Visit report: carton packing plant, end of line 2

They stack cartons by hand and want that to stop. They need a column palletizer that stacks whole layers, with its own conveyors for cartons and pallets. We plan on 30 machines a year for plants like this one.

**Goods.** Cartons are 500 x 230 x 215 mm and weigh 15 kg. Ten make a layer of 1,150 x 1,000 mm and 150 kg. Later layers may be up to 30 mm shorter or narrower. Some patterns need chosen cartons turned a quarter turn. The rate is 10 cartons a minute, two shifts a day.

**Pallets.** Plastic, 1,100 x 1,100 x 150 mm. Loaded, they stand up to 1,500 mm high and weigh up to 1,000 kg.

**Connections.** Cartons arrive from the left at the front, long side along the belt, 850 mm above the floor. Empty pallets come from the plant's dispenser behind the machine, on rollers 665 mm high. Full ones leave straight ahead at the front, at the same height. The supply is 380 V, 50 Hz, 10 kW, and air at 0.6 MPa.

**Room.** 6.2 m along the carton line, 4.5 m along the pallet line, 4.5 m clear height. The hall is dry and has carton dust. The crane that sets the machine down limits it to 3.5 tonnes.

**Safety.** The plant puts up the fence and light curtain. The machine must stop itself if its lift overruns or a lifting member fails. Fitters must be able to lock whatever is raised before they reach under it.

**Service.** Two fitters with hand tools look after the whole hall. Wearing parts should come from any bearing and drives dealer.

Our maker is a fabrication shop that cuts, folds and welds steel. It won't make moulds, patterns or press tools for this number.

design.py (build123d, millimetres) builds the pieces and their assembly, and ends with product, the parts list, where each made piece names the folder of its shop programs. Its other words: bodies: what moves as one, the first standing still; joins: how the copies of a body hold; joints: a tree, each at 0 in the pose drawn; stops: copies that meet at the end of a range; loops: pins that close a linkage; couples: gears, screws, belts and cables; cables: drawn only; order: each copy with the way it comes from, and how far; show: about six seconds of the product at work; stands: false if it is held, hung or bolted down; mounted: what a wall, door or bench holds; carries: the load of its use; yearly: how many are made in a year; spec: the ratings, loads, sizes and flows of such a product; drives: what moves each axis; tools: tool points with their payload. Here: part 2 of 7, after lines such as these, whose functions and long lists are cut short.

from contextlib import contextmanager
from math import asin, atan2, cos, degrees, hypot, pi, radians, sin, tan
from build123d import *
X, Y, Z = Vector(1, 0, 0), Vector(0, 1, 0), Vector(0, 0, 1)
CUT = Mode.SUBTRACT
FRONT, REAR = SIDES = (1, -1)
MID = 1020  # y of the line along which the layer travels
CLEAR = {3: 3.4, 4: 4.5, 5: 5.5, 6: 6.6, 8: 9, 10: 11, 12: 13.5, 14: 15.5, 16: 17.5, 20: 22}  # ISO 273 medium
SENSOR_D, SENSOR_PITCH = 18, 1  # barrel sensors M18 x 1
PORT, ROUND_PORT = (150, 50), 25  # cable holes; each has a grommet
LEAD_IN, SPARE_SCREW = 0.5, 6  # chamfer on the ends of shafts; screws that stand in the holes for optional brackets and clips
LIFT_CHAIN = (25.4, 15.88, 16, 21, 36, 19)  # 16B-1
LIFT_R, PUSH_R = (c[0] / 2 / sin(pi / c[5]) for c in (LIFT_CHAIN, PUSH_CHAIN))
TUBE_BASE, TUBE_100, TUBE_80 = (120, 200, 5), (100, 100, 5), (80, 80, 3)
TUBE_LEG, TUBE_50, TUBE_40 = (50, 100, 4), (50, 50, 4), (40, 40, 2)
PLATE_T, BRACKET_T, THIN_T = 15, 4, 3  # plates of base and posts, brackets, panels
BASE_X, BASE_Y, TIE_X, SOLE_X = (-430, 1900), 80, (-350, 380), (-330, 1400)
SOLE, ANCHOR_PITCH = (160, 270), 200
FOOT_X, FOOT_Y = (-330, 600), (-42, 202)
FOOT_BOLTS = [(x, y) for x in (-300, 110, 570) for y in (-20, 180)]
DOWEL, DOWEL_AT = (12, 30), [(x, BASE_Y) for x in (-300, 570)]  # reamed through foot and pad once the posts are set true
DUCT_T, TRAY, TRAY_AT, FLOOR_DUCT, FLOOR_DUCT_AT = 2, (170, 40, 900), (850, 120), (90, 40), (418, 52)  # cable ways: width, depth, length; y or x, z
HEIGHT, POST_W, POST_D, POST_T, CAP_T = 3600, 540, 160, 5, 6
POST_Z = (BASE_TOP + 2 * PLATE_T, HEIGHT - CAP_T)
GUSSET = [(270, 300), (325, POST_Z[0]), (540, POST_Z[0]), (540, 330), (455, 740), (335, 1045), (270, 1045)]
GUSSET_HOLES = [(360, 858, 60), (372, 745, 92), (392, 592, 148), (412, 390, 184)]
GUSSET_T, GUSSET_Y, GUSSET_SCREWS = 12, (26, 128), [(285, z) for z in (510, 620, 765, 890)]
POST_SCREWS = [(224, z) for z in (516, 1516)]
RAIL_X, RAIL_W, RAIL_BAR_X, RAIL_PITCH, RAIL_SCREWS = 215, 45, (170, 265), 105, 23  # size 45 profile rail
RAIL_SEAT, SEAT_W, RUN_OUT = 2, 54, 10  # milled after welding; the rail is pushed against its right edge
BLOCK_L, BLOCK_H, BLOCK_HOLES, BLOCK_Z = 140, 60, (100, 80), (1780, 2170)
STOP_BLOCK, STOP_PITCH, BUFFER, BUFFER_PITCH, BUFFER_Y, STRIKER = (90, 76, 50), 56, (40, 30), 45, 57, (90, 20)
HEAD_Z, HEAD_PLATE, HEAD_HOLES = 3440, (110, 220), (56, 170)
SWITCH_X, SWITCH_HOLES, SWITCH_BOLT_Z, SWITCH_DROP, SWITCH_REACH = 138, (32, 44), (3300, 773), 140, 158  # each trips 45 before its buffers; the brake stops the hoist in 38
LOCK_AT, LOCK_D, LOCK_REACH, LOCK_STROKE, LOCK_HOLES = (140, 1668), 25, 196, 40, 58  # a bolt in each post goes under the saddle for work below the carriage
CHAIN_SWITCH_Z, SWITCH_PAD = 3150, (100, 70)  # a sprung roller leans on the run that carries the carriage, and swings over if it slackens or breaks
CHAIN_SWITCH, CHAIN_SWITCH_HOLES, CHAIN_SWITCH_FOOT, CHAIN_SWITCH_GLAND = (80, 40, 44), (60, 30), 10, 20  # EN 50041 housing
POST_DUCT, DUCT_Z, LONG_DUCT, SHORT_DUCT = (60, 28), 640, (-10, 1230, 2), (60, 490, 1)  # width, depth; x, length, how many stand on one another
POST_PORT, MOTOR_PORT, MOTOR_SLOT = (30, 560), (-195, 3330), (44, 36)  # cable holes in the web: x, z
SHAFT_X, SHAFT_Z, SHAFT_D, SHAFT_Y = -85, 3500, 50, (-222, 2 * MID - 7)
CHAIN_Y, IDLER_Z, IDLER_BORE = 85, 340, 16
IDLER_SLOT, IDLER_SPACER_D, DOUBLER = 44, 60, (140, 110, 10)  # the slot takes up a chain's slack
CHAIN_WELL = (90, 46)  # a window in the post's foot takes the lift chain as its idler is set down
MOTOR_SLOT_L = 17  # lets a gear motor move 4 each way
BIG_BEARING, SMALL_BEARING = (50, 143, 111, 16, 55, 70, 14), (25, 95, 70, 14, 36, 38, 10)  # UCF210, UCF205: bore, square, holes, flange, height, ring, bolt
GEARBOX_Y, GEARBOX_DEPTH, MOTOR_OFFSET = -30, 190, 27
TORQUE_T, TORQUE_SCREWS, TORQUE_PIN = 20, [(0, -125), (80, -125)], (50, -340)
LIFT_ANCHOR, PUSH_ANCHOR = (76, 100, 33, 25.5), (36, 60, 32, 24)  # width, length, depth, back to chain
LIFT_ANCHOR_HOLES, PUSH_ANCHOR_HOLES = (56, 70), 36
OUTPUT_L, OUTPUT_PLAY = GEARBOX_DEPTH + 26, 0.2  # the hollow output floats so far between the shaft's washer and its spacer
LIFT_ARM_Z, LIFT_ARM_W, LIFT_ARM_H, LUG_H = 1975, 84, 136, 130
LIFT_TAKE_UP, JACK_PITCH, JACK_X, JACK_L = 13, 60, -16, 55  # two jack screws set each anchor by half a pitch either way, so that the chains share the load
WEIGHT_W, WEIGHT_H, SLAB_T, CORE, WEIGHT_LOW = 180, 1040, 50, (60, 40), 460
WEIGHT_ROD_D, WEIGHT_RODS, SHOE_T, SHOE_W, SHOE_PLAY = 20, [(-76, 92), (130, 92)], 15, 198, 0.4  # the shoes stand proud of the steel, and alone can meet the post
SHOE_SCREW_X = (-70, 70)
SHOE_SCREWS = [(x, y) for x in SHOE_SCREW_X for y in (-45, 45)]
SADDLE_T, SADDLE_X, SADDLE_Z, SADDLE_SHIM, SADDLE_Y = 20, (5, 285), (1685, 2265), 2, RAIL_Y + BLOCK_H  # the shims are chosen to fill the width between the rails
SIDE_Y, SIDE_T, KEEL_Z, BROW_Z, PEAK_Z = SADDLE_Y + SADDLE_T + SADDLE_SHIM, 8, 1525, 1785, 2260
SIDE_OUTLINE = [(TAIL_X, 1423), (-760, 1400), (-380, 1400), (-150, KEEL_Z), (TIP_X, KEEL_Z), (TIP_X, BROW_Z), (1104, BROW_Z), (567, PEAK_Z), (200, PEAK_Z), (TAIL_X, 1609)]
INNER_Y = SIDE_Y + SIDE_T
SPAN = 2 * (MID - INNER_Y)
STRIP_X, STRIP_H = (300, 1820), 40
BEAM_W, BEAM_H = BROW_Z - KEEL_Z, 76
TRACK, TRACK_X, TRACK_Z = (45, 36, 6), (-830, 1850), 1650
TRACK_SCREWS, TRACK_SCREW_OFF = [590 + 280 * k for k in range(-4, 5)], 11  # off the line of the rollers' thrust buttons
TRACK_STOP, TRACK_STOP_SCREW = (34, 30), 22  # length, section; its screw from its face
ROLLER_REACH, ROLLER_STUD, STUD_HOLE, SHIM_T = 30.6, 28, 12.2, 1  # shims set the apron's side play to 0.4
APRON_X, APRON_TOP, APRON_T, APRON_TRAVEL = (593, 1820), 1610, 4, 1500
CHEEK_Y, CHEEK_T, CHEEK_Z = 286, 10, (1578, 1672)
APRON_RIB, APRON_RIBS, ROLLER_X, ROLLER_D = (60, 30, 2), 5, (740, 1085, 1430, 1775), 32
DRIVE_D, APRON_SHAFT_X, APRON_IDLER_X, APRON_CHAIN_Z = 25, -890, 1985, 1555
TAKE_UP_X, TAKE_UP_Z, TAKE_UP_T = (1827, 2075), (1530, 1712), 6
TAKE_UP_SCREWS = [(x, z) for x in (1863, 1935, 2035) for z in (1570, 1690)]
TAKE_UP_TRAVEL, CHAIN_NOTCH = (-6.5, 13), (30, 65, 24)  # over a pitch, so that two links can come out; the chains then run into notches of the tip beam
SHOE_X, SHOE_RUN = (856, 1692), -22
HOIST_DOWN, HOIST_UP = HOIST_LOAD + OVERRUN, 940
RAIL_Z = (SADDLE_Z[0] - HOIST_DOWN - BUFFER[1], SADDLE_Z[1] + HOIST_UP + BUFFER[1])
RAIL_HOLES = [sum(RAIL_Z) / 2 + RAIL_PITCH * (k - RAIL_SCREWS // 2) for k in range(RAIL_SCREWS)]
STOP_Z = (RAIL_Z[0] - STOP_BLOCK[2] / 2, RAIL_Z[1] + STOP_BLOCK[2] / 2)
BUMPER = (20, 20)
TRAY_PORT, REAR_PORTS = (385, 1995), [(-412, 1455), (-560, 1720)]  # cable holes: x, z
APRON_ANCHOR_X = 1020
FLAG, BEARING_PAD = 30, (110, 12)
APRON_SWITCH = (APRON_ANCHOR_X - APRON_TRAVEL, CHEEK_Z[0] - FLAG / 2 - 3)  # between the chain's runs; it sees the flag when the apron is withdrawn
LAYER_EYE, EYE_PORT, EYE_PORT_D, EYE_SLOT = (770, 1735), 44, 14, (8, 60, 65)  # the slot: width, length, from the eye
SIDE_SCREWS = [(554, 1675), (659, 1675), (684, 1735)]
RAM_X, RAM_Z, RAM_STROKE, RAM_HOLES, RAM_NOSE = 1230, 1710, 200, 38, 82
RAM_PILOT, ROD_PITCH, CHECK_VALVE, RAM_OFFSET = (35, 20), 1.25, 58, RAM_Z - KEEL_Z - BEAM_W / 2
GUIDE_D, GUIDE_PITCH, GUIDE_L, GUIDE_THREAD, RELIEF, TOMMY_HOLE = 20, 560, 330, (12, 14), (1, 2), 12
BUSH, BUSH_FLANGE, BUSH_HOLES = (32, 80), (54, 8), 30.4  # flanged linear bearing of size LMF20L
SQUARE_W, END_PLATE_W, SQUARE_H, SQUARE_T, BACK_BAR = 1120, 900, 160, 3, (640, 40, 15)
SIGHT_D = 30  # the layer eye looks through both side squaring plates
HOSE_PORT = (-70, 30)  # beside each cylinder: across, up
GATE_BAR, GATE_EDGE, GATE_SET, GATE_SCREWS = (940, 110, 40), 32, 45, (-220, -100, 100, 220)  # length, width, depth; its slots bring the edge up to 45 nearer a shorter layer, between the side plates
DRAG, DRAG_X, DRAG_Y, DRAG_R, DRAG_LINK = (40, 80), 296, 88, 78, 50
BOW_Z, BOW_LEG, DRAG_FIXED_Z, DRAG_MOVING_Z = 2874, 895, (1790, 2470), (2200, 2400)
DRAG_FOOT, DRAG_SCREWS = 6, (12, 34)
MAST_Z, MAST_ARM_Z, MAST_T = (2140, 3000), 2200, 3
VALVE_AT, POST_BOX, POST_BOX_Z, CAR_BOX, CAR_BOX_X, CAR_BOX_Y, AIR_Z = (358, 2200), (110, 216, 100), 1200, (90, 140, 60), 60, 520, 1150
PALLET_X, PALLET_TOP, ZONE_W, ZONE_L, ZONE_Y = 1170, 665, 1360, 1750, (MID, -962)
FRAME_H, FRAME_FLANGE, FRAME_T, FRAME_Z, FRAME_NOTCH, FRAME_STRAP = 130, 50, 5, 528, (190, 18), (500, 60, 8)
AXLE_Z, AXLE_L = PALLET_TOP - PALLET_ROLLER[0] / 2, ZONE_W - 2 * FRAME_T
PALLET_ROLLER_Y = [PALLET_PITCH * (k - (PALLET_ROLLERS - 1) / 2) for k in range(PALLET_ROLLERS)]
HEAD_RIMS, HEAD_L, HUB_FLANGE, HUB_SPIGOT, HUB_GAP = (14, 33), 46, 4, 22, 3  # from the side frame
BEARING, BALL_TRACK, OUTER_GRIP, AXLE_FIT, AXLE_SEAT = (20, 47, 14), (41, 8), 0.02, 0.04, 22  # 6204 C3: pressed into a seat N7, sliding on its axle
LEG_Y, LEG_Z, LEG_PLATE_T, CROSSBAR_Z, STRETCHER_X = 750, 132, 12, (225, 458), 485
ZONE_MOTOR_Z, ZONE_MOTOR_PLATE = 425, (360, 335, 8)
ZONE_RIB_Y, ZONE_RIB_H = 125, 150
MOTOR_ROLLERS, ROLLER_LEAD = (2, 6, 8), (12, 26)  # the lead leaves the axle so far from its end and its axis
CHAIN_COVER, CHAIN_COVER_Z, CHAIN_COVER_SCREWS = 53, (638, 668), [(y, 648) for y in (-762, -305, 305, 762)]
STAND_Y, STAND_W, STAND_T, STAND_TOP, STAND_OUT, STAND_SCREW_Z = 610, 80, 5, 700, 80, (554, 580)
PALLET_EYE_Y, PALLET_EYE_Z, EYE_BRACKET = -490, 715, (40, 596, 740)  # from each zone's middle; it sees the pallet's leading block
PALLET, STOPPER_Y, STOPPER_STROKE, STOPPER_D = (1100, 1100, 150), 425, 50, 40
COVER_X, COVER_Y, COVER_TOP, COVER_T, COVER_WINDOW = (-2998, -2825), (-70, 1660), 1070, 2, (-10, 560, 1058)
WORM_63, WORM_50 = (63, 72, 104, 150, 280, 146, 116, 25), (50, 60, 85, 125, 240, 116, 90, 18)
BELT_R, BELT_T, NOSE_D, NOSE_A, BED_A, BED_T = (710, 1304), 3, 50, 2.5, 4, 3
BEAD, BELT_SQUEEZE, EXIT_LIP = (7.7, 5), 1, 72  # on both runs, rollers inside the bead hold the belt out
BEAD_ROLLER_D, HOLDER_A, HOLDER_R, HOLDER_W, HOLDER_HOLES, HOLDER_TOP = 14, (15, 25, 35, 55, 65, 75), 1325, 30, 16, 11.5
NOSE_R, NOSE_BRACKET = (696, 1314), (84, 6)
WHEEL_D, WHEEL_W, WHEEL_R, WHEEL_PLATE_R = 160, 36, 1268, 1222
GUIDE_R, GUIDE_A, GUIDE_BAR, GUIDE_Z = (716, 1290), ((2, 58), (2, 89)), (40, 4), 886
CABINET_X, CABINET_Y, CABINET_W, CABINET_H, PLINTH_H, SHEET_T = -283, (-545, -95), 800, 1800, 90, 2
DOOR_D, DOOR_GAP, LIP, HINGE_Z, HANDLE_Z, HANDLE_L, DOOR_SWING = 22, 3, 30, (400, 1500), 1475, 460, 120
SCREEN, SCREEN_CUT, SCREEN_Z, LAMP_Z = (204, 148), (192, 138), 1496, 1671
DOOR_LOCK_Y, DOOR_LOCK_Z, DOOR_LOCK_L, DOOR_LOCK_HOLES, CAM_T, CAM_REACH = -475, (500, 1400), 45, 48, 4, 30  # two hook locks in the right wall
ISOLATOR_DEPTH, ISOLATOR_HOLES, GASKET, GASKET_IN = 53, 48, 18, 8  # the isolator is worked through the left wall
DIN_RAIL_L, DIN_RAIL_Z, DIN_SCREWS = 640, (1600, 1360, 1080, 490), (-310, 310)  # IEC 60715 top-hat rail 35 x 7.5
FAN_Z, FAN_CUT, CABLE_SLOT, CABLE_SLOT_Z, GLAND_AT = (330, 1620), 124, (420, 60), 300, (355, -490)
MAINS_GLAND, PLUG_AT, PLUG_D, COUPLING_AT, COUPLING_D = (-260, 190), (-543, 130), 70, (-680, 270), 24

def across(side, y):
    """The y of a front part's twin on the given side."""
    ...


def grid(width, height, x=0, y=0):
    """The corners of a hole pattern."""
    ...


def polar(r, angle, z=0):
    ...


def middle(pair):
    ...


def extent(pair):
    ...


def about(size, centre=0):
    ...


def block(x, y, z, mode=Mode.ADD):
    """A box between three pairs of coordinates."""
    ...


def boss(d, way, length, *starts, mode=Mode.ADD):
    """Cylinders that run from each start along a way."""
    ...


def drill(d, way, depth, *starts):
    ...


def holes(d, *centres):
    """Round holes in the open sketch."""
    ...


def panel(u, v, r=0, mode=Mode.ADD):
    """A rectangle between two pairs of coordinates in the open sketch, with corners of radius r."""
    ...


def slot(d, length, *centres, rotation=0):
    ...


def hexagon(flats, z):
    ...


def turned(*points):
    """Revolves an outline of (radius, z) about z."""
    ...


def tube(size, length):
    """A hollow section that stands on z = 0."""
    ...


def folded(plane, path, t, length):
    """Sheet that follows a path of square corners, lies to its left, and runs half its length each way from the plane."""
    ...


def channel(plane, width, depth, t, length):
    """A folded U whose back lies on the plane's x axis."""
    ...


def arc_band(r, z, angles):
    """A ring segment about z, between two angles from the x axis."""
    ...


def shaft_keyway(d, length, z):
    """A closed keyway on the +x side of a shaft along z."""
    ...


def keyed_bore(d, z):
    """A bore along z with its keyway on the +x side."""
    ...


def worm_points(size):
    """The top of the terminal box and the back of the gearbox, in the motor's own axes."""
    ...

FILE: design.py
def make_motor_spindle():
    """Carries the stator; its lead leaves toward -y."""
    with BuildPart() as spindle:
        boss(BEARING[0], Z, AXLE_L, (0, 0, 0))
        boss(62, Z, 260, (0, 0, 52.1))
        boss(62, -Z, 20, (0, 0, AXLE_L - HUB_GAP - 30.1))
        boss(10, -Y, ROLLER_LEAD[1], (0, 0, ROLLER_LEAD[0]))
        drill(10, Z, 25, (0, 0, 0), (0, 0, AXLE_L - 25))
    return spindle.part


def make_nose_roller():
    """Its twelve discs each run at the belt's own speed; they are drawn as one part"""
    with BuildPart() as roller:
        boss(NOSE_D, Z, extent(NOSE_R) - 6, (0, 0, 3))
        drill(NOSE_D - 3, Z, extent(NOSE_R) - 46, (0, 0, 23))
        drill(15.1, Z, extent(NOSE_R), (0, 0, 0))
    return roller.part


def make_roller_spindle(length):
    with BuildPart() as spindle:
        boss(15, Z, length, (0, 0, 0))
        drill(8, Z, 18, (0, 0, 0), (0, 0, length - 18))
    return spindle.part


def make_belt():
    """Endless ring segment with a bead on its outer edge; angles from the x axis. The notches that let the bead bend are left out"""
    r, bead = NOSE_D / 2, (BELT_R[1] - BEAD[0], BELT_R[1])
    with BuildPart() as belt:
        for band, rise in ((BELT_R, BELT_T), (bead, BELT_T + BEAD[1])):
            for z in ((r, r + rise), (-r - rise, -r)):
                arc_band(band, z, (NOSE_A, 90 - NOSE_A))
            for angle, turn in ((NOSE_A, 1), (90 - NOSE_A, -1)):
                with BuildSketch(Plane.XZ.rotated((0, 0, angle))):
                    panel(band, (r, r + rise))
                revolve(axis=Axis((0, 0, 0), X.rotate(Axis.Z, angle) * turn), revolution_arc=180)
    return belt.part


def make_bead_holder(upper):
    """Its ball bearing runs inside the belt's bead, and its arm keeps the bead on it; x runs outward from its screws, z from the bed's
    top. The bearing is drawn with the holder"""
    roller, roller_h = BELT_R[1] - BEAD[0] - BEAD_ROLLER_D / 2 - 0.05 - HOLDER_R, BEAD[1] + 0.5
    face = BELT_T + 0.5 if upper else -NOSE_D - BELT_T - 0.5 - roller_h
    arm = (face + roller_h, HOLDER_TOP) if upper else (face - 5, face)
    with BuildPart() as holder:
        block(about(HOLDER_W), about(HOLDER_W), (0, arm[1]) if upper else (arm[0], -BED_T))
        block((roller - 6, 0), about(16), arm)
        boss(BEAD_ROLLER_D, Z, roller_h, (roller, 0, face))
        drill(CLEAR[6] if upper else 6, -Z, 16, *((0, y, arm[1] if upper else -BED_T) for y in about(HOLDER_HOLES)))
    return holder.part


def make_drive_wheel():
    """Rubber-lagged; its hub points to +z."""
    with BuildPart() as wheel:
        boss(WHEEL_D, Z, WHEEL_W, (0, 0, -WHEEL_W / 2))
        boss(38, Z, 14, (0, 0, WHEEL_W / 2))
        keyed_bore(WORM_50[7], (-WHEEL_W / 2, WHEEL_W / 2 + 14))
        drill(6, Y, 19, (0, 0, WHEEL_W / 2 + 7))
    return wheel.part


def make_wear_strip(outer):
    """Green polyethylene profile that clips over the guide bar."""
    r, way, (high, thick) = GUIDE_R[outer], 1 if outer else -1, GUIDE_BAR
    with BuildPart() as strip:
        with BuildSketch(Plane.XZ.rotated((0, 0, GUIDE_A[outer][0]))):
            panel(sorted((r - 8 * way, r + (thick + 2) * way)), about(high + 14))
            panel(sorted((r, r + thick * way)), about(high), mode=CUT)
            panel(sorted((r, r + 9 * way)), about(high - 4), mode=CUT)
        revolve(axis=Axis.Z, revolution_arc=extent(GUIDE_A[outer]))
    return strip.part


def drag_run(z, side):
    """A straight run of the drag chain with its end bracket on the given side."""
    thick, wide = DRAG
    with BuildPart() as run:
        block(about(thick), about(wide), z)
        block((side * thick / 2, side * (thick / 2 + DRAG_FOOT)), about(24), (z[0] - 46, z[0] + 30))
        block(about(thick - 4), about(wide - 4), z, CUT)
        with Locations(*((0, 0, h) for h in range(z[0] + 60, z[1] - 20, DRAG_LINK))):
            Box(thick, wide - 20, DRAG_LINK / 2, mode=CUT)
        with Locations(*((0, y, h) for h in range(z[0] + 35, z[1], DRAG_LINK) for y in about(wide))):
            Box(thick, 2, 3, mode=CUT)
        drill(6, X * side, thick, *((0, 0, z[0] - drop) for drop in DRAG_SCREWS))
    return run.part


def make_drag_fixed_run():
    return drag_run(DRAG_FIXED_Z, -1)


def make_drag_moving_run():
    return drag_run(DRAG_MOVING_Z, 1)


def make_drag_bow():
    """The links that roll through the bow are drawn as one part, which slides in the two runs at half the hoist's speed"""
    thick, wide = DRAG[0] - 4.4, DRAG[1] - 4.4
    with BuildPart() as bow:
        for wall, mode in ((0, Mode.ADD), (3, CUT)):
            with BuildSketch(Plane.XZ):
                with Locations((0, -BOW_LEG)):
                    SlotCenterToCenter(2 * BOW_LEG, 2 * DRAG_R + thick - 2 * wall, rotation=90)
                    SlotCenterToCenter(2 * BOW_LEG, 2 * DRAG_R - thick + 2 * wall, rotation=90, mode=CUT)
                panel(about(4 * DRAG_R), (-3 * BOW_LEG, -BOW_LEG), mode=CUT)
            extrude(amount=wide / 2 - wall, both=True, mode=mode)
        block((0, DRAG_R + thick / 2 - 3), about(wide), (-BOW_LEG, DRAG_MOVING_Z[0] - BOW_Z), CUT)
        links = [Pos(x, 0, -h) for x in about(2 * DRAG_R) for h in range(DRAG_LINK // 2, BOW_LEG - 20, DRAG_LINK)]
        links += [Rot(0, -a, 0) * Pos(DRAG_R, 0, 0) for a in range(18, 180, 36)]
        with Locations(*links):
            Box(thick + 4, wide - 20, DRAG_LINK * 0.4, mode=CUT)
        with Locations(*(link * Pos(0, y, 0) for link in links for y in about(wide))):
            Box(thick + 4, 2, 3, mode=CUT)
    return bow.part


def make_fitted_box(width, height, depth):
    """A unit with a lid seam and two mounting ears; its back lies on z = 0."""
    with BuildPart() as box:
        with BuildSketch():
            RectangleRounded(width, height, 5)
        extrude(amount=depth - 9)
        block(about(width - 4), about(height - 4), (0, depth - 4))
        with BuildSketch(Plane.XY.offset(depth - 8)):
            RectangleRounded(width, height, 5)
        extrude(amount=8)
        block(about(24), about(height + 36), (0, 4))
        drill(CLEAR[5], Z, 4, *((0, y, 0) for y in about(height + 20)))
    return box.part


def make_valve_island(valves):
    """Solenoid valves on a manifold; its back lies on z = 0."""
    width = 20 * valves + 30
    with BuildPart() as island:
        block(about(width), about(60), (0, 22))
        with Locations((0, 0, 34)), GridLocations(20, 1, valves, 1):
            Box(18, 84, 24)
        drill(CLEAR[6], Z, 22, *((x, 0, 0) for x in about(width - 14)))
    return island.part


def make_air_service_unit():
    """Shut-off valve, dump valve and filter-regulator with gauge, along x; the bracket lies on z = 0."""
    with BuildPart() as unit:
        block(about(60), (-30, 70), (0, 4))
        block((-70, 70), about(50), (4, 60))
        boss(30, X, 60, (-130, 0, 32))
        block((-108, -96), (14, 22), (26, 110))  # lever
        block((-62, -26), (25, 70), (14, 50))  # dump valve's coil
        boss(44, -Y, 125, (36, 0, 32))  # bowl
        boss(36, Y, 65, (36, 0, 34))  # knob
        boss(42, Z, 22, (36, 0, 60))  # gauge
        drill(CLEAR[5], Z, 4, (-14, 56, 0), (6, 56, 0))
    return unit.part


def make_din_rail():
    with BuildPart() as rail:
        with BuildSketch(Plane.YZ):
            half = [(13.5, 0), (13.5, 6.5), (17.5, 6.5), (17.5, 7.5), (12.5, 7.5), (12.5, 1)]
            Polygon(*half, *((-y, z) for y, z in half[::-1]), align=None)
        extrude(amount=DIN_RAIL_L / 2, both=True)
        drill(CLEAR[5], Z, 1, *((x, 0, 0) for x in DIN_SCREWS))
    return rail.part


def make_rail_device(width, height, depth, poles):
    """Switchgear with a clip for top-hat rail, a raised front and two rows of terminals; the rail's back lies on z = 0."""
    with BuildPart() as device:
        block(about(width), about(height), (3, depth - 16))
        block(about(width), about(height - 36), (depth - 16, depth))
        block(about(width), about(35), (6.5, 7.5), CUT)
        block(about(width), about(31), (3, 7.5), CUT)
        with Locations((0, 0, depth - 18)), GridLocations(width / poles, height - 18, poles, 2):
            Box(width / poles * 0.55, 8, 4, mode=CUT)
        block(about(width * 0.6), about(height * 0.2), (depth - 1.5, depth), CUT)
    return device.part


def make_isolator():
    """A rail device that is worked by a shaft from its left side."""
    size = SWITCHGEAR["Isolator"][0]
    with BuildPart() as isolator:
        add(make_rail_device(*size))
        drill(8.2, X, 15, (-size[0] / 2, 0, ISOLATOR_DEPTH))
    return isolator.part


def quarter_turn_bore(z, lug_z):
    """A spindle's bore, with the pocket in which its lug turns from x to y."""
    drill(14.1, Z, extent(z), (0, 0, z[0]))
    block((-2, 11), (-2, 11), about(5, lug_z), CUT)


def quarter_turn_spindle(z, lug_z):
    boss(14, Z, extent(z), (0, 0, z[0]))
    block((0, 10.5), about(4), about(4, lug_z))


def make_isolator_plate():
    """Its back lies on z = 0."""
    with BuildPart() as plate:
        with BuildSketch():
            RectangleRounded(ISOLATOR_HOLES + 16, ISOLATOR_HOLES + 16, 6)
            holes(CLEAR[5], *grid(ISOLATOR_HOLES, ISOLATOR_HOLES))
        extrude(amount=8)
        boss(48, Z, 14, (0, 0, 0))
        quarter_turn_bore((0, 14), 7)
    return plate.part


def make_isolator_handle():
    """Switched on; the hole takes a padlock. Its square shaft is drawn round"""
    size, _, (x,) = SWITCHGEAR["Isolator"]
    with BuildPart() as handle:
        quarter_turn_spindle((1, 15), 7)
        boss(8, -Z, CABINET_W / 2 + x - size[0] / 2 + 13, (0, 0, 1))
        boss(44, Z, 6, (0, 0, 14.1))
        block((-22, 36), about(12), (15, 40))
        drill(8, Y, 12, (26, -6, 30))
    return handle.part


def make_door_lock():
    """Its flange lies on z = 0, against the inside of the wall."""
    with BuildPart() as lock_:
        with BuildSketch():
            RectangleRounded(28, DOOR_LOCK_HOLES + 14, 5)
            holes(5, *((0, y) for y in about(DOOR_LOCK_HOLES)))
        extrude(amount=5)
        block(about(28), about(28), (0, DOOR_LOCK_L - 0.1))
        boss(22, -Z, 6, (0, 0, 0))
        quarter_turn_bore((-6, DOOR_LOCK_L), 36)
    return lock_.part


def make_lock_cam():
    """Locked: its hook hangs behind the keeper's bar, on +x. A key goes into its square socket."""
    hook = CAM_REACH + 0.5
    with BuildPart() as cam:
        with BuildSketch(Plane.XY.offset(DOOR_LOCK_L)):
            Circle(11)
            Polygon((0, 4), (hook, 4), (hook, -10), (hook + 6, -10), (hook + 11, 0), (hook + 11, 16), (0, 11), align=None)
        extrude(amount=CAM_T)
        quarter_turn_spindle((-5, DOOR_LOCK_L), 36)
        block(about(7), about(7), (-5, 5), CUT)
    return cam.part


def make_door_gasket():
    """Lies in the door's pan, whose face is on z = 0; it is drawn as the shell's lips squeeze it, from 32 to 23."""
    width, height = CABINET_W - 2 * GASKET_IN, extent(DOOR_Z) - 2 * GASKET_IN
    with BuildPart() as gasket:
        with BuildSketch(Plane.XY.offset(SHEET_T)):
            RectangleRounded(width, height, 4)
            Rectangle(width - 2 * GASKET, height - 2 * GASKET, mode=CUT)
        extrude(amount=DOOR_D + DOOR_GAP - SHEET_T + 0.3)
    return gasket.part


def make_panel_device(width, height, depth):
    """A finned unit with two mounting ears; its back lies on z = 0."""
    with BuildPart() as device:
        block(about(width), about(height), (0, depth))
        block(about(width), about(height + 36), (0, 4))
        with Locations((0, 0, depth * 0.25)), GridLocations(width / 7, 1, 6, 1):
            Box(width / 14, height, depth * 0.3, mode=CUT)
        drill(CLEAR[5], Z, 4, *((0, y, 0) for y in about(height + 20)))
    return device.part


def make_filter_fan(depth):
    """Its louvred frame lies on z = 0."""
    with BuildPart() as fan:
        block(about(FAN_CUT + 24), about(FAN_CUT + 24), (0, 6))
        block(about(FAN_CUT), about(FAN_CUT), (-depth, 0))
        drill(FAN_CUT - 10, Z, depth, (0, 0, -depth))
        with Locations((0, 0, 3)), GridLocations(1, 12, 1, 9):
            Box(FAN_CUT - 10, 6, 6, mode=CUT)
    return fan.part


def make_touchscreen():
    with BuildPart() as screen:
        with BuildSketch():
            RectangleRounded(*SCREEN, 4)
        extrude(amount=7)
        block(about(SCREEN_CUT[0]), about(SCREEN_CUT[1]), (-36, 0))
        block(about(156), about(92), (5, 7), CUT)
        drill(8, -Z, 2, *((x, y, 7) for x, y in grid(SCREEN[0] - 16, SCREEN[1] - 16)))
        boss(6, Z, 1.5, *((x, y, 5) for x, y in grid(SCREEN[0] - 16, SCREEN[1] - 16)))  # the bezel's screws
    return screen.part


def make_screen_glass():
    with BuildPart() as glass:
        block(about(156), about(92), (5, 6.5))
    return glass.part


def make_button(kind):
    """IEC 60947-5-1, 22 mm: a raised button or lamp, a selector or a latching mushroom; its bezel lies on z = 0."""
    with BuildPart() as button:
        turned((0, -12), (11, -12), (11, 0), (15, 0), (15, 8), (13, 11), (0, 11))
        if kind == "mushroom":
            turned((0, 11), (10, 11), (10, 22), (21, 22), (21, 29), (15, 35), (6, 37), (0, 37))
        elif kind == "selector":
            block(about(8), about(25), (11, 26))
        else:
            turned((0, 11), (11.5, 11), (11.5, 14), (8, 16), (0, 16))
    return button.part


def make_contact_block():
    with BuildPart() as contacts:
        block(about(30), about(40), (0, 44))
        drill(22, Z, 14, (0, 0, 0))
    return contacts.part


def make_hinge_leaf(lower):
    """Weld-on pin hinge about z; a lug on the lower half ends its swing."""
    with BuildPart() as leaf:
        z, y = ((-50, 0), (0, 24)) if lower else ((0.1, 50), (-16, 0))
        boss(14, Z, extent(z), (0, 0, z[0]))
        block((4, 8), y, z)
        if lower:
            boss(8, Z, 30, (0, 0, 0))
            with Locations(Rot(0, 0, -DOOR_SWING)):
                block((-2, 4), (-16, 0), (-20, 0))
                block((-2, 4), (-16, -8), (0, 20))
        else:
            drill(8.1, Z, 32, (0, 0, 0))
    return leaf.part


def make_door_handle():
    """Bow handle; its feet lie on z = 0."""
    with BuildPart() as handle:
        with BuildSketch(Plane.XZ):
            panel(about(HANDLE_L + 24), (-30, 34), 14)
            panel(about(HANDLE_L - 24), (-30, 14), 6, CUT)
            panel(about(HANDLE_L + 24), (-30, 0), mode=CUT)
        extrude(amount=7, both=True)
        drill(5, Z, 12, *((x, 0, 0) for x in about(HANDLE_L)))
    return handle.part


def make_door_catch():
    """Magnetic catch with a door switch; its foot lies on z = 0."""
    with BuildPart() as catch:
        block(about(60), (0, 60), (0, 4))
        block(about(30), (-DOOR_D - DOOR_GAP + SHEET_T - 8, 40), (36, 52))
        block(about(30), (14, 40), (0, 40))
        drill(CLEAR[5], Z, 4, (-22, 30, 0), (22, 30, 0))
    return catch.part


def make_gland(d, bore):
    r = d / 2
    with BuildPart() as gland:
        hexagon(d * 1.2, (0, 6))
        turned((0, -10), (r, -10), (r, 0), (r + 1, 0), (r + 1, d), (r - 2, d + 6), (0, d + 6))
        drill(bore, Z, d + 16, (0, 0, -10))
    return gland.part


def make_gland_nut(d):
    with BuildPart() as nut:
        hexagon(d + 6, (0, 6))
        drill(d, Z, 6, (0, 0, 0))
    return nut.part


def make_cable_entry():
    """Clip-in grommet strip whose lips grip the cables; its rim bears on z = 0."""
    width, height = CABLE_SLOT
    with BuildPart() as strip:
        with BuildSketch():
            RectangleRounded(width + 20, height + 20, 30)
        extrude(amount=3)
        with BuildSketch():
            RectangleRounded(width, height, 20)
        extrude(amount=-6)
        block(about(width - 6), about(20), (-6, 3), CUT)
    return strip.part


def make_mains_plug():
    """IEC 60309, 32 A, five poles; its cable enters at z = 0."""
    with BuildPart() as plug:
        turned((0, 0), (16, 0), (20, 30), (PLUG_D / 2 - 4, 60), (PLUG_D / 2, 110), (PLUG_D / 2, 125), (31.5, 125), (31.5, 170), (28, 170), (28, 130), (0, 130))
        boss(6, Z, 36, *(polar(15, angle, 130) for angle in range(0, 360, 72)))
    return plug.part


def make_air_coupling():
    """ISO 6150 B plug; its hose enters at z = 0."""
    with BuildPart() as plug:
        turned((4, 0), (9, 0), (9, 18), (COUPLING_D / 2, 18), (COUPLING_D / 2, 30), (7, 30), (7, 38), (5, 40), (7, 44), (5, 46), (5, 56), (4, 56))
    return plug.part


def make_pallet():
    w, d, h = PALLET
    with BuildPart() as pallet:
        block(about(w), about(d), (0, h))
        fillet(pallet.edges().filter_by(Axis.Z), 30)
        for plane, size in ((Plane.XZ, d), (Plane.YZ, w)):
            with BuildSketch(plane):
                for x in about(550):
                    panel(about(260, x), (25, h - 30), 12)
            extrude(amount=size / 2, both=True, mode=CUT)
        with Locations((0, 0, 15)), GridLocations(550, 550, 2, 2):
            Box(260, 260, 30, mode=CUT)
        pockets = [(x, h / 2) for x in (-470, -90, -30, 30, 90, 470)]  # between the ribs of its blocks
        for turn in range(0, 360, 90):
            with BuildSketch(Plane.XZ.rotated((0, 0, turn)).offset(d / 2)) as ribs:
                with Locations(*pockets):
                    RectangleRounded(50, h - 50, 6)
            extrude(ribs.sketch, -6, mode=CUT)
    return pallet.part


def make_cartons(size, rows=1, columns=1):
    """Filled cartons side by side, with the seam of their flaps; a layer is drawn as one part"""
    w, d, h = size
    with BuildPart() as cartons:
        with BuildSketch():
            with GridLocations(w, d, rows, columns):
                RectangleRounded(w - 2, d - 2, 5)
            Rectangle(w * rows - 30, d * columns - 30)
        extrude(amount=h - 10)
        with BuildSketch(Plane.XY.offset(h - 10)):
            with GridLocations(w, d, rows, columns):
                RectangleRounded(w - 2, d - 2, 5)
        extrude(amount=10)
        with Locations((0, 0, h)), GridLocations(w, 1, rows, 1):
            Box(2, d * columns, 4, mode=CUT)
    return cartons.part


# ---------------------------------------------------------------- base and posts

WEIGHT_X, WEIGHT_Z = SHAFT_X - LIFT_R, WEIGHT_LOW + HOIST_UP
WEIGHT_ROD_AT = [(WEIGHT_X + x, CHAIN_Y + y) for x, y in WEIGHT_RODS]
LIFT_ARM_X = SHAFT_X + LIFT_R + LIFT_ANCHOR[3]


def cut_tube(size, length, vent=True):
    """A length of hollow section, with a vent hole if welding closes it."""
    with BuildPart() as piece:
        tube(size, length)
        if vent:
            drill(CLEAR[5], Y, size[2], (0, -size[1] / 2, length / 2))
    return piece.part


def make_base_beam():
    return cut_tube(TUBE_BASE, extent(BASE_X), vent=False)


def make_base_tie():
    return cut_tube(TUBE_100, 2 * (MID - BASE_Y) - TUBE_BASE[0])


def make_sole_plate():
    """Takes two M20 floor anchors."""
    with BuildPart() as plate:
        with BuildSketch():
            RectangleRounded(*SOLE, 10)
            holes(CLEAR[20], *((0, y) for y in about(ANCHOR_PITCH)))
        extrude(amount=PLATE_T)
    return plate.part


def make_base_pad():
    with BuildPart() as pad:
        with BuildSketch():
            panel(FOOT_X, FOOT_Y, 8)
            holes(12, *FOOT_BOLTS, *DOWEL_AT)
        extrude(amount=PLATE_T / 2, both=True)
    return pad.part


def make_post_foot():
    with BuildPart() as foot:
        with BuildSketch():
            panel(FOOT_X, FOOT_Y, 8)
            holes(CLEAR[12], *FOOT_BOLTS)
            holes(DOWEL[0], *DOWEL_AT)
            holes(WEIGHT_ROD_D + 0.5, *WEIGHT_ROD_AT)
            panel(about(CHAIN_WELL[0], SHAFT_X), about(CHAIN_WELL[1], CHAIN_Y), 8, CUT)
        extrude(amount=PLATE_T / 2, both=True)
    return foot.part


def duct(width, depth, length):
    """A cable way along x, with its back on z = 0."""
    with BuildPart() as way:
        channel(Plane.YZ, width, depth, DUCT_T, length)
    return way.part


def make_cable_tray():
    return duct(*TRAY)


def make_floor_duct():
    return duct(*FLOOR_DUCT, 2 * (MID - BASE_Y) - TUBE_BASE[0])


def make_long_duct():
    return duct(*POST_DUCT, LONG_DUCT[1])


def make_short_duct():
    return duct(*POST_DUCT, SHORT_DUCT[1])


def post(side):
    """A folded channel that is open toward the carriage."""
    pitch = BIG_BEARING[2]
    with BuildPart() as shell:
        channel(Plane.XY.offset(middle(POST_Z)), POST_W, POST_D, POST_T, extent(POST_Z))
        with BuildSketch(Plane.XZ):
            with Locations(*grid(pitch, pitch, SHAFT_X, SHAFT_Z)):
                Circle(CLEAR[BIG_BEARING[6]] / 2)
            with Locations((SHAFT_X, SHAFT_Z)):
                Circle(SHAFT_D / 2 + 8)
            with Locations((SHAFT_X, IDLER_Z)):
                SlotOverall(IDLER_SLOT, CLEAR[16], rotation=90)
            with Locations(LOCK_AT):
                Circle(LOCK_D / 2 + 0.25)
            with Locations(*((LOCK_AT[0], z) for z in about(LOCK_HOLES, LOCK_AT[1])), *POST_SCREWS):
                Circle(SPARE_SCREW / 2)
            if side == FRONT:
                with Locations(*(p for z in SWITCH_BOLT_Z for p in grid(*SWITCH_HOLES, SWITCH_X, z))):
                    Circle(CLEAR[8] / 2)
                with Locations((SHAFT_X + TORQUE_PIN[0], SHAFT_Z + TORQUE_PIN[1])):
                    Circle(CLEAR[16] / 2)
                with Locations(POST_PORT):
                    SlotOverall(*PORT)
                with Locations(MOTOR_PORT):
                    SlotOverall(*MOTOR_SLOT)
        extrude(amount=-POST_T, mode=CUT)
        if side == FRONT:
            drill(CLEAR[6], -X, POST_T, *((POST_W / 2, DRAG_Y, DRAG_FIXED_Z[0] - drop) for drop in DRAG_SCREWS))
            drill(5, -X, POST_T, *((POST_W / 2, DRAG_Y, z) for z in about(POST_BOX[1] + 20, POST_BOX_Z)))
            drill(50, -X, POST_T, (POST_W / 2, DRAG_Y, POST_BOX_Z))
            drill(5, X, POST_T, *((-POST_W / 2, 80 + y, AIR_Z + 56) for y in (14, -6)))
        else:
            mirror(about=Plane.XZ, mode=Mode.REPLACE)
    return shell.part


def make_front_post():
    return post(FRONT)


def make_rear_post():
    return post(REAR)


def make_post_cap():
    with BuildPart() as cap:
        with BuildSketch():
            panel(about(POST_W), (0, FOOT_Y[1]), 2 * POST_T)
            holes(CLEAR[10], *WEIGHT_ROD_AT)
        extrude(amount=CAP_T / 2, both=True)
    return cap.part


def make_gusset():
    with BuildPart() as gusset:
        with BuildSketch(Plane.XZ):
            Polygon(*GUSSET, align=None)
            for x, z, d in GUSSET_HOLES:
                holes(d, (x, z))
            holes(SPARE_SCREW, *GUSSET_SCREWS)
        extrude(amount=GUSSET_T / 2, both=True)
    return gusset.part


SEAT_X = (RAIL_X + RAIL_W / 2 - SEAT_W, RAIL_X + RAIL_W / 2)


def post_bar(end, rail_end, stop_z, tapped_holes=()):
    """Carries the rail bar on to the post's foot or cap; its notch lets the seat's cutter run out."""
    with BuildPart() as bar:
        with BuildSketch(Plane.XZ):
            panel(RAIL_BAR_X, sorted((end, rail_end)))
            panel(about(SEAT_W + 2, middle(SEAT_X)), about(2 * RUN_OUT, rail_end), 4, CUT)
            holes(CLEAR[12], *((x, stop_z) for x in about(STOP_PITCH, RAIL_X)))
            if tapped_holes:
                holes(12, *tapped_holes)
        extrude(amount=PLATE_T / 2, both=True)
    return bar.part


def make_lower_post_bar():
    return post_bar(POST_Z[0], RAIL_Z[0], STOP_Z[0])


def make_upper_post_bar():
    return post_bar(POST_Z[1], RAIL_Z[1], STOP_Z[1], grid(*HEAD_HOLES, RAIL_X, HEAD_Z))


def make_rail_bar():
    """Its seat lies toward +y; z runs from its middle."""
    with BuildPart() as bar:
        with BuildSketch(Plane.XZ):
            panel(RAIL_BAR_X, about(extent(RAIL_Z)))
            holes(12, *((RAIL_X, z - middle(RAIL_Z)) for z in RAIL_HOLES))
        extrude(amount=PLATE_T / 2, both=True)
        block(SEAT_X, (PLATE_T / 2 - RAIL_SEAT, PLATE_T / 2), about(extent(RAIL_Z)), CUT)
    return bar.part


def make_lock_lug():
    """Guides the locking bolt next to the rail; x runs from the bolt."""
    with BuildPart() as lug:
        with BuildSketch():
            panel((-28, RAIL_BAR_X[0] - LOCK_AT[0]), about(90))
            holes(LOCK_D + 0.5, (0, 0))
        extrude(amount=PLATE_T)
    return lug.part


def make_stop_block():
    """Is bolted on from behind the post bar, and takes two buffers."""
    w, d, h = STOP_BLOCK
    with BuildPart() as stop:
        block(about(w), (0, d), about(h))
        drill(12, Y, 28, *((x, 0, 0) for x in about(STOP_PITCH)))
        drill(10, Z, h, *((x, BUFFER_Y, -h / 2) for x in about(BUFFER_PITCH)))
    return stop.part


def make_switch_bracket():
    with BuildPart() as bracket:
        folded(Plane.YZ, [(0, 40), (0, -60), (SWITCH_REACH, -60), (SWITCH_REACH, -SWITCH_DROP - 24)], BRACKET_T, 56)
        drill(CLEAR[8], Y, BRACKET_T, *((x, 0, z) for x, z in grid(*SWITCH_HOLES)))
        drill(SENSOR_D, Y, BRACKET_T, (0, SWITCH_REACH, -SWITCH_DROP))
    return bracket.part


def make_switch_pad():
    with BuildPart() as pad:
        with BuildSketch():
            RectangleRounded(*SWITCH_PAD, 8)
            holes(5, *grid(*CHAIN_SWITCH_HOLES))
        extrude(amount=PLATE_T)
    return pad.part

def make_head_beam():
    return cut_tube(TUBE_100, 2 * (MID - POST_D - PLATE_T))


def make_head_plate():
    with BuildPart() as plate:
        with BuildSketch():
            RectangleRounded(*HEAD_PLATE, 8)
            holes(CLEAR[12], *grid(*HEAD_HOLES))
        extrude(amount=PLATE_T)
    return plate.part


# ---------------------------------------------------------------- hoist


def keyed_shaft(d, length, keys, tap=0):
    """Bright bar along z with keyways (length, middle)."""
    with BuildPart() as shaft:
        boss(d, Z, length, (0, 0, 0))
        chamfer(shaft.edges().filter_by(GeomType.CIRCLE), LEAD_IN)
        for size, z in keys:
            shaft_keyway(d, size, z)
        if tap:
            drill(tap, Z, 2.5 * tap, (0, 0, 0))
    return shaft.part


TOP_KEYS = [(45, across(side, CHAIN_Y + 17)) for side in SIDES] + [(125, GEARBOX_Y - GEARBOX_DEPTH / 2)]


def make_top_shaft():
    return keyed_shaft(SHAFT_D, extent(SHAFT_Y), [(size, y - SHAFT_Y[0]) for size, y in TOP_KEYS], tap=16)


def sleeve(d, bore, length):
    with BuildPart() as ring:
        turned((bore / 2, 0), (d / 2 - 0.5, 0), (d / 2, 0.5), (d / 2, length - 0.5), (d / 2 - 0.5, length), (bore / 2, length))
    return ring.part


def make_shaft_washer():
    return sleeve(68, CLEAR[16], 8)


def make_output_spacer():
    """Stands between the hollow output and the front bearing's inner ring."""
    return sleeve(60, SHAFT_D + 0.2, POST_T + 2 - SHAFT_Y[0] - OUTPUT_L - OUTPUT_PLAY)


def make_torque_spacer():
    return sleeve(40, CLEAR[16], -GEARBOX_Y - TORQUE_T)


LIFT_IDLER_GAP = CHAIN_Y - POST_T - DOUBLER[2] - (LIFT_CHAIN[2] + 9) / 2


def make_lift_idler_spacer():
    return sleeve(IDLER_SPACER_D, IDLER_BORE + 0.5, LIFT_IDLER_GAP)


def make_idler_doubler():
    """Spreads an overhung idler's moment over the web behind it."""
    with BuildPart() as plate:
        with BuildSketch():
            RectangleRounded(*DOUBLER[:2], 8)
            slot(CLEAR[16], IDLER_SLOT, (0, 0))
        extrude(amount=DOUBLER[2])
    return plate.part


def make_torque_arm():
    x, z = TORQUE_PIN
    with BuildPart() as arm:
        with BuildSketch(Plane.XZ) as outline:
            Polygon((-25, -100), (-25, -160), (x - 30, z - 30), (x + 30, z - 30), (105, -160), (105, -100), align=None)
            fillet(outline.vertices(), 12)
            holes(CLEAR[12], *TORQUE_SCREWS)
            holes(16, TORQUE_PIN)
        extrude(amount=-TORQUE_T)
    return arm.part


def make_weight_slab():
    with BuildPart() as slab:
        block(about(WEIGHT_W), about(SLAB_T), (0, WEIGHT_H))
        drill(8, Z, 22, *((x, 0, z) for x in SHOE_SCREW_X for z in (0, WEIGHT_H - 22)))
    return slab.part


def make_weight_core():
    with BuildPart() as core:
        block(about(CORE[0]), about(CORE[1]), (0, WEIGHT_H))
    return core.part


def make_weight_lug():
    with BuildPart() as lug:
        with BuildSketch(Plane.YZ):
            panel(about(LIFT_ANCHOR[0] + 4), (0, LUG_H))
            holes(CLEAR[10], *grid(*LIFT_ANCHOR_HOLES, 0, LUG_H - LIFT_ANCHOR[1] / 2))
        extrude(amount=SADDLE_T)
    return lug.part


def make_weight_shoe():
    with BuildPart() as shoe:
        with BuildSketch() as outline:
            half, (x, y) = SHOE_W / 2, WEIGHT_RODS[1]
            Polygon((-half, -70), (half, -70), (half, y - 30), (x + 24, y - 24), (x + 24, y + 24), (-half, y + 24), align=None)
            fillet(outline.vertices(), 10)
            panel((-30, 54), about(104), 8, CUT)
            holes(CLEAR[8], *SHOE_SCREWS)
            holes(WEIGHT_ROD_D + SHOE_PLAY, *WEIGHT_RODS)
        extrude(amount=SHOE_T / 2, both=True)
    return shoe.part


def tapped_rod(d, length, tap, ends=2):
    with BuildPart() as rod:
        boss(d, Z, length, (0, 0, 0))
        drill(tap, Z, 2.5 * tap, *[(0, 0, length - 2.5 * tap), (0, 0, 0)][:ends])
    return rod.part


def make_weight_rod():
    return tapped_rod(WEIGHT_ROD_D, extent(POST_Z) + PLATE_T, 10, ends=1)


BLOCK_SCREWS = [p for z in BLOCK_Z for p in grid(*BLOCK_HOLES, RAIL_X, z)]


def make_saddle():
    with BuildPart() as saddle:
        with BuildSketch(Plane.XZ) as outline:
            (left, right), (low, high) = SADDLE_X, SADDLE_Z
            Polygon((110, low), (right, low), (right, high), (110, high), (left, LIFT_ARM_Z + 90), (left, LIFT_ARM_Z - 90), align=None)
            fillet(outline.vertices(), 10)
            holes(CLEAR[12], *BLOCK_SCREWS)
        extrude(amount=SADDLE_T / 2, both=True)
    return saddle.part


def make_saddle_shim():
    with BuildPart() as shim:
        with BuildSketch(Plane.XZ):
            panel(about(BLOCK_HOLES[0] + 36, RAIL_X), about(extent(BLOCK_Z) + BLOCK_HOLES[1] + 40, middle(BLOCK_Z)), 4)
            holes(CLEAR[12], *BLOCK_SCREWS)
        extrude(amount=SADDLE_SHIM / 2, both=True)
    return shim.part


def make_striker():
    """Widens the saddle's edge where it meets the buffers, ahead of the rail blocks."""
    with BuildPart() as striker:
        block(about(STRIKER[0]), about(STRIKER[1]), about(STRIKER[1]))
    return striker.part


def make_lift_arm():
    reach, (w, h) = SADDLE_Y - CHAIN_Y, (LIFT_ARM_W / 2, LIFT_ARM_H / 2)
    with BuildPart() as arm:
        with BuildSketch(Plane.YZ):
            Polygon((-w, -h), (w, -h), (reach, -80), (reach, 80), (w, h), (-w, h), align=None)
            slot(CLEAR[10], CLEAR[10] + 2 * LIFT_TAKE_UP, *grid(*LIFT_ANCHOR_HOLES), rotation=90)
        extrude(amount=PLATE_T)
    return arm.part


def make_jack_lug():
    """Lies on the lift arm and straddles the chain; the anchor's back is on x = 0."""
    with BuildPart() as lug:
        with BuildSketch():
            panel((-LIFT_ANCHOR[2], PLATE_T), about(LIFT_ARM_W))
            panel((-LIFT_ANCHOR[2] - 10, -12), about(LIFT_CHAIN[4] + 3), 3, CUT)
            holes(10, *((JACK_X, y) for y in about(JACK_PITCH)))
        extrude(amount=PLATE_T)
    return lug.part


# ---------------------------------------------------------------- carriage

APRON_CHAIN_Y = CHEEK_Y - PUSH_ANCHOR[3]
APRON_W = 2 * (MID - CHEEK_Y - CHEEK_T)
APRON_SHAFT_Y = (SIDE_Y - BEARING_PAD[1] - SMALL_BEARING[4] - 2, across(REAR, SIDE_Y) + worm_points(WORM_63)[1] + 16)
TRACK_STOP_X = (ROLLER_X[0] - APRON_TRAVEL - ROLLER_D / 2 - BUMPER[1], ROLLER_X[-1] + ROLLER_D / 2 + BUMPER[1])


def ram_holes(x, y):
    """For a cylinder and its two guide bushes, in the open sketch."""
    holes(RAM_PILOT[0] + 0.5, (x, y))
    holes(CLEAR[6], *grid(RAM_HOLES, RAM_HOLES, x, y))
    for u in about(GUIDE_PITCH, x):
        holes(BUSH[0] + 0.5, (u, y))
        holes(5, *grid(BUSH_HOLES, BUSH_HOLES, u, y))


def side_plate(side):
    with BuildPart() as plate:
        with BuildSketch(Plane.XZ) as outline:
            Polygon(*SIDE_OUTLINE, align=None)
            fillet(outline.vertices(), 10)
            ram_holes(RAM_X, RAM_Z)
            holes(ROUND_PORT, (RAM_X + HOSE_PORT[0], RAM_Z + HOSE_PORT[1]))
            holes(CLEAR[12], *BLOCK_SCREWS)
            holes(CLEAR[6], *((x, TRACK_Z + TRACK_SCREW_OFF * side) for x in TRACK_SCREWS))
            holes(8, *TAKE_UP_SCREWS)
            holes(6, *((u, KEEL_Z + 14) for x in SHOE_X for u in about(36, x)))
            slot(CLEAR[16], IDLER_SLOT, (APRON_IDLER_X, APRON_CHAIN_Z))
            holes(DRIVE_D + 11, (APRON_SHAFT_X, APRON_CHAIN_Z))
            if side == FRONT:
                holes(SENSOR_D, LAYER_EYE)
                holes(EYE_PORT_D, (LAYER_EYE[0] - EYE_PORT, LAYER_EYE[1]))
                slot(*EYE_SLOT[:2], (LAYER_EYE[0] + EYE_SLOT[2], LAYER_EYE[1]))
                holes(5, *SIDE_SCREWS)
                slot(*PORT[::-1], TRAY_PORT)
                holes(6, *((x, VALVE_AT[1]) for x in about(96, VALVE_AT[0])))
            else:
                holes(CLEAR[8], *grid(WORM_63[6], WORM_63[6], APRON_SHAFT_X, APRON_CHAIN_Z))
                holes(ROUND_PORT, *REAR_PORTS)
                holes(SENSOR_D, APRON_SWITCH)
        extrude(amount=SIDE_T / 2, both=True)
    return plate.part


def make_front_side_plate():
    return side_plate(FRONT)


def make_rear_side_plate():
    return side_plate(REAR)


def make_keel_strip():
    with BuildPart() as strip:
        with BuildSketch(Plane.XZ):
            panel(STRIP_X, (KEEL_Z, KEEL_Z + STRIP_H))
            for x in SHOE_X:
                panel(about(72, x), (KEEL_Z, KEEL_Z + 28), mode=CUT)
        extrude(amount=SIDE_T / 2, both=True)
    return strip.part


def make_cross_tube():
    return cut_tube(TUBE_80, SPAN)


def make_tip_beam():
    width, height, depth = CHAIN_NOTCH
    with BuildPart() as beam:
        channel(Plane.YZ, BEAM_W, BEAM_H, SIDE_T, SPAN)
        ram_bores(RAM_OFFSET)
        drill(ROUND_PORT, Z, SIDE_T, (HOSE_PORT[0], RAM_OFFSET + HOSE_PORT[1], 0))
        for end in about(SPAN):
            block(about(2 * width, end), about(2 * height, -BEAM_W / 2), (0, depth), CUT)
    return beam.part


def ram_bores(y):
    drill(RAM_PILOT[0] + 0.5, Z, SIDE_T, (0, y, 0))
    drill(CLEAR[6], Z, SIDE_T, *grid(RAM_HOLES, RAM_HOLES, 0, y))
    for x in about(GUIDE_PITCH):
        drill(BUSH[0] + 0.5, Z, SIDE_T, (x, y, 0))
        drill(5, Z, SIDE_T, *grid(BUSH_HOLES, BUSH_HOLES, x, y))


def make_gate_beam():
    with BuildPart() as beam:
        channel(Plane.YZ, BEAM_W, BEAM_H, SIDE_T, SPAN)
        ram_bores(-RAM_OFFSET)
        drill(5, Z, SIDE_T, *((x, -CAR_BOX_X, 0) for x in about(CAR_BOX[1] + 20, CAR_BOX_Y - MID)))
    return beam.part


def make_track():
    w, h, wall = TRACK
    with BuildPart() as track:
        block(TRACK_X, about(w), (0, h))
        block(TRACK_X, about(w - 2 * wall), (wall, h), CUT)
        drill(6, Z, wall, *((x, -TRACK_SCREW_OFF, 0) for x in TRACK_SCREWS))
        drill(CLEAR[8], Y, w, *((x + way * TRACK_STOP_SCREW, -w / 2, wall + TRACK_STOP[1] / 2) for x, way in zip(TRACK_STOP_X, (-1, 1))))
    return track.part


def make_track_stop():
    """Its face lies on z = 0 and takes a bumper; its screw comes in along y."""
    length, size = TRACK_STOP
    with BuildPart() as stop:
        block(about(size), about(size), (-length, 0))
        drill(6, -Z, 12, (0, 0, 0))
        drill(8, Y, size, (0, -size / 2, -TRACK_STOP_SCREW))
    return stop.part


def make_bearing_pad():
    with BuildPart() as pad:
        with BuildSketch():
            RectangleRounded(BEARING_PAD[0], BEARING_PAD[0], 8)
            holes(DRIVE_D + 11, (0, 0))
            holes(10, *grid(SMALL_BEARING[2], SMALL_BEARING[2]))
        extrude(amount=BEARING_PAD[1])
    return pad.part


def make_apron_flag():
    with BuildPart() as flag:
        block(about(FLAG), about(FLAG), (0, CHEEK_Y + CHEEK_T - INNER_Y - 5))
    return flag.part


def make_take_up_plate():
    with BuildPart() as plate:
        with BuildSketch(Plane.XZ):
            panel(TAKE_UP_X, TAKE_UP_Z, 4)
            slot(CLEAR[8], CLEAR[8] + extent(TAKE_UP_TRAVEL), *((x - middle(TAKE_UP_TRAVEL), z) for x, z in TAKE_UP_SCREWS))
            holes(CLEAR[16], (APRON_IDLER_X, APRON_CHAIN_Z))
        extrude(amount=TAKE_UP_T / 2, both=True)
    return plate.part


def make_short_spacer():
    return sleeve(30, IDLER_BORE + 0.5, 5)


def make_chain_shoe():
    """Carries the apron chain's lower run; the side plate's outer face lies on y = 0, its lower edge on z = 0."""
    with BuildPart() as shoe:
        block(about(60), (-12, 0), (SHOE_RUN - 14, 24))
        block(about(60), (0, 38), (SHOE_RUN - 14, SHOE_RUN))
        drill(CLEAR[6], Y, 12, *((x, -12, 14) for x in about(36)))
    return shoe.part


def make_apron():
    with BuildPart() as apron:
        with BuildSketch():
            Rectangle(extent(APRON_X), APRON_W)
        extrude(amount=-APRON_T)
    return apron.part


def make_apron_rib():
    return cut_tube(APRON_RIB, APRON_W)


def make_apron_cheek():
    with BuildPart() as cheek:
        with BuildSketch(Plane.XZ):
            panel(APRON_X, CHEEK_Z, 6)
            holes(STUD_HOLE, *((x, TRACK_Z - 0.4) for x in ROLLER_X))
            holes(CLEAR[8], *((x, APRON_CHAIN_Z + PUSH_R) for x in about(PUSH_ANCHOR_HOLES, APRON_ANCHOR_X)))
        extrude(amount=CHEEK_T / 2, both=True)
    return cheek.part


APRON_KEYS = [(22, across(side, APRON_CHAIN_Y + 9)) for side in SIDES] + [(80, across(REAR, SIDE_Y) + 80)]


def make_apron_shaft():
    return keyed_shaft(DRIVE_D, extent(APRON_SHAFT_Y), [(size, y - APRON_SHAFT_Y[0]) for size, y in APRON_KEYS])


def make_guide_rod():
    """Its shoulder lies on z = 0. It is drawn tight, with thread locker, by a bar through its cross hole."""
    (d, length), r = GUIDE_THREAD, GUIDE_D / 2
    with BuildPart() as rod:
        turned((0, -length), (d / 2 - 1.2, -length), (d / 2, 1.2 - length), (d / 2, -RELIEF[1]), (d / 2 - RELIEF[0], -RELIEF[1]), (d / 2 - RELIEF[0], 0), (r, 0), (r, GUIDE_L - 1), (r - 1, GUIDE_L), (0, GUIDE_L))
        drill(6, Y, GUIDE_D, (0, -r, GUIDE_L - TOMMY_HOLE))
    return rod.part


def squaring_plate(length, sights=()):
    with BuildPart() as plate:
        channel(Plane.YZ, SQUARE_H, 24, SQUARE_T, length)
        for x in sights:
            drill(SIGHT_D, Z, SQUARE_T, (x, LAYER_EYE[1] - RAM_Z, 0))
    return plate.part


def make_squaring_plate():
    return squaring_plate(SQUARE_W, about(2 * (PALLET_X - LAYER_EYE[0])))


def make_end_plate():
    return squaring_plate(END_PLATE_W)


def make_end_spacer():
    return cut_tube(TUBE_40, BACK_BAR[0], vent=False)


RAM_POINTS = (-GUIDE_PITCH / 2, 0, GUIDE_PITCH / 2)


def backing_bar(screws=()):
    length, width, thick = BACK_BAR
    with BuildPart() as bar:
        block(about(length), about(width), (-thick, 0))
        drill(GUIDE_THREAD[0], -Z, thick, *((x, 0, 0) for x in RAM_POINTS))
        for x in screws:
            drill(8, -Z, thick, (x, 0, 0))
    return bar.part


def make_backing_bar():
    """Stitch-welded along its edges between the threads, which so stay out of the heat."""
    return backing_bar()


def make_gate_backing_bar():
    return backing_bar(GATE_SCREWS)


def make_retaining_bar():
    """The edge that holds the layer lies toward -y."""
    length, width, depth = GATE_BAR
    with BuildPart() as bar:
        folded(Plane.YZ, [(-GATE_EDGE, depth), (-GATE_EDGE, 0), (width - GATE_EDGE, 0), (width - GATE_EDGE, depth)], SQUARE_T, length)
        with BuildSketch():
            with Locations(*((x, GATE_SET / 2) for x in GATE_SCREWS)):
                SlotCenterToCenter(GATE_SET, CLEAR[8], rotation=90)
        extrude(amount=SQUARE_T, mode=CUT)
    return bar.part


def make_mast():
    with BuildPart() as mast:
        tube((*TUBE_40[:2], MAST_T), extent(MAST_Z))
        for d, way in ((CLEAR[6], X), (12, -X)):  # the screws go in through the far wall
            drill(d, way, MAST_T, *((-way.X * TUBE_40[0] / 2, 0, DRAG_MOVING_Z[0] - drop - MAST_Z[0]) for drop in DRAG_SCREWS))
    return mast.part


def make_mast_arm():
    return cut_tube((*TUBE_40[:2], MAST_T), SIDE_Y - DRAG_Y - TUBE_40[1] / 2)


# ---------------------------------------------------------------- pallet conveyor


def side_frame(driven):
    """Its outer face lies on x = 0, its underside on z = 0."""
    with BuildPart() as frame:
        folded(Plane.XZ, [(0, FRAME_H), (0, 0), (FRAME_FLANGE, 0)], FRAME_T, ZONE_L)
        drill(CLEAR[10], X, FRAME_T, *((0, y, AXLE_Z - FRAME_Z) for y in PALLET_ROLLER_Y))
        drill(CLEAR[8], X, FRAME_T, *((0, y, z - FRAME_Z) for y in about(2 * STAND_Y) for z in STAND_SCREW_Z))
        if driven:
            with BuildSketch(Plane.YZ):
                panel(about(FRAME_NOTCH[0]), about(2 * FRAME_NOTCH[1]), 6)
            extrude(amount=FRAME_FLANGE, mode=CUT)
            drill(5, X, FRAME_T, *((0, y, z - FRAME_Z) for y, z in CHAIN_COVER_SCREWS))
    return frame.part


def make_side_frame():
    return side_frame(False)


def make_drive_side_frame():
    return side_frame(True)


def make_frame_strap():
    """Takes the place of the flange where that is notched for the drive chain; it lies against the frame's outer face at x = 0."""
    length, height, t = FRAME_STRAP
    with BuildPart() as strap:
        block((-t, 0), about(length), about(height, FRAME_Z + 2))
    return strap.part


def make_zone_rib():
    """Stands between the side frame's flange, its strap and the motor plate; x runs from the frame's outer face."""
    strap_low = FRAME_Z + 2 - FRAME_STRAP[1] / 2
    with BuildPart() as rib:
        with BuildSketch(Plane.XZ):
            Polygon((0, FRAME_Z), (0, strap_low), (FRAME_FLANGE - 12, FRAME_Z - ZONE_RIB_H), (FRAME_FLANGE, FRAME_Z - ZONE_RIB_H), (FRAME_FLANGE, FRAME_Z), align=None)
        extrude(amount=SIDE_T / 2, both=True)
    return rib.part


def make_eye_bracket():
    """Lies against the side frame's outer face at x = 0."""
    with BuildPart() as bracket:
        with BuildSketch(Plane.YZ):
            panel(about(EYE_BRACKET[0]), EYE_BRACKET[1:], 5)
            holes(SENSOR_D, (0, PALLET_EYE_Z))
        extrude(amount=-FRAME_T)
    return bracket.part


def make_chain_cover():
    """Lies against the side frame's outer face at x = 0, and is notched round the guide stands."""
    low, top = CHAIN_COVER_Z
    with BuildPart() as cover:
        folded(Plane.XZ, [(0, low), (0, top), (CHAIN_COVER, top)], COVER_T, ZONE_L)
        for y in about(2 * STAND_Y):
            block((-COVER_T, 6), about(STAND_W + 8, y), (low, top + COVER_T), CUT)
        drill(CLEAR[5], -X, COVER_T, *((0, y, z) for y, z in CHAIN_COVER_SCREWS))
    return cover.part


def make_conveyor_leg():
    return cut_tube(TUBE_LEG, FRAME_Z - LEG_Z, vent=False)


def leg_plate(size):
    with BuildPart() as plate:
        with BuildSketch():
            RectangleRounded(size[0], size[1], 2 * size[2])
            holes(20, (0, 0))
        extrude(amount=-LEG_PLATE_T)
    return plate.part


def make_leg_plate():
    return leg_plate(TUBE_LEG)


def make_crossbar():
    return cut_tube((TUBE_LEG[1], TUBE_LEG[0], 3), ZONE_W - 2 * TUBE_LEG[0])


def make_stretcher():
    return cut_tube((*TUBE_50[:2], 2), 2 * LEG_Y - TUBE_LEG[1])


def make_zone_motor_plate():
    width, low, t = ZONE_MOTOR_PLATE
    with BuildPart() as plate:
        with BuildSketch(Plane.YZ):
            panel(about(width), (low, FRAME_Z + 20), 8)
            holes(DRIVE_D + 11, (0, ZONE_MOTOR_Z))
            slot(CLEAR[8], MOTOR_SLOT_L, *grid(WORM_63[6], WORM_63[6], 0, ZONE_MOTOR_Z), rotation=90)
        extrude(amount=t)
    return plate.part


IDLE_START = HUB_GAP + HUB_FLANGE
TUBE_END = AXLE_L - IDLE_START


def round_tube(size, length):
    d, wall = size
    with BuildPart() as shell:
        boss(d, Z, length, (0, 0, 0))
        drill(d - 2 * wall, Z, length, (0, 0, 0))
    return shell.part
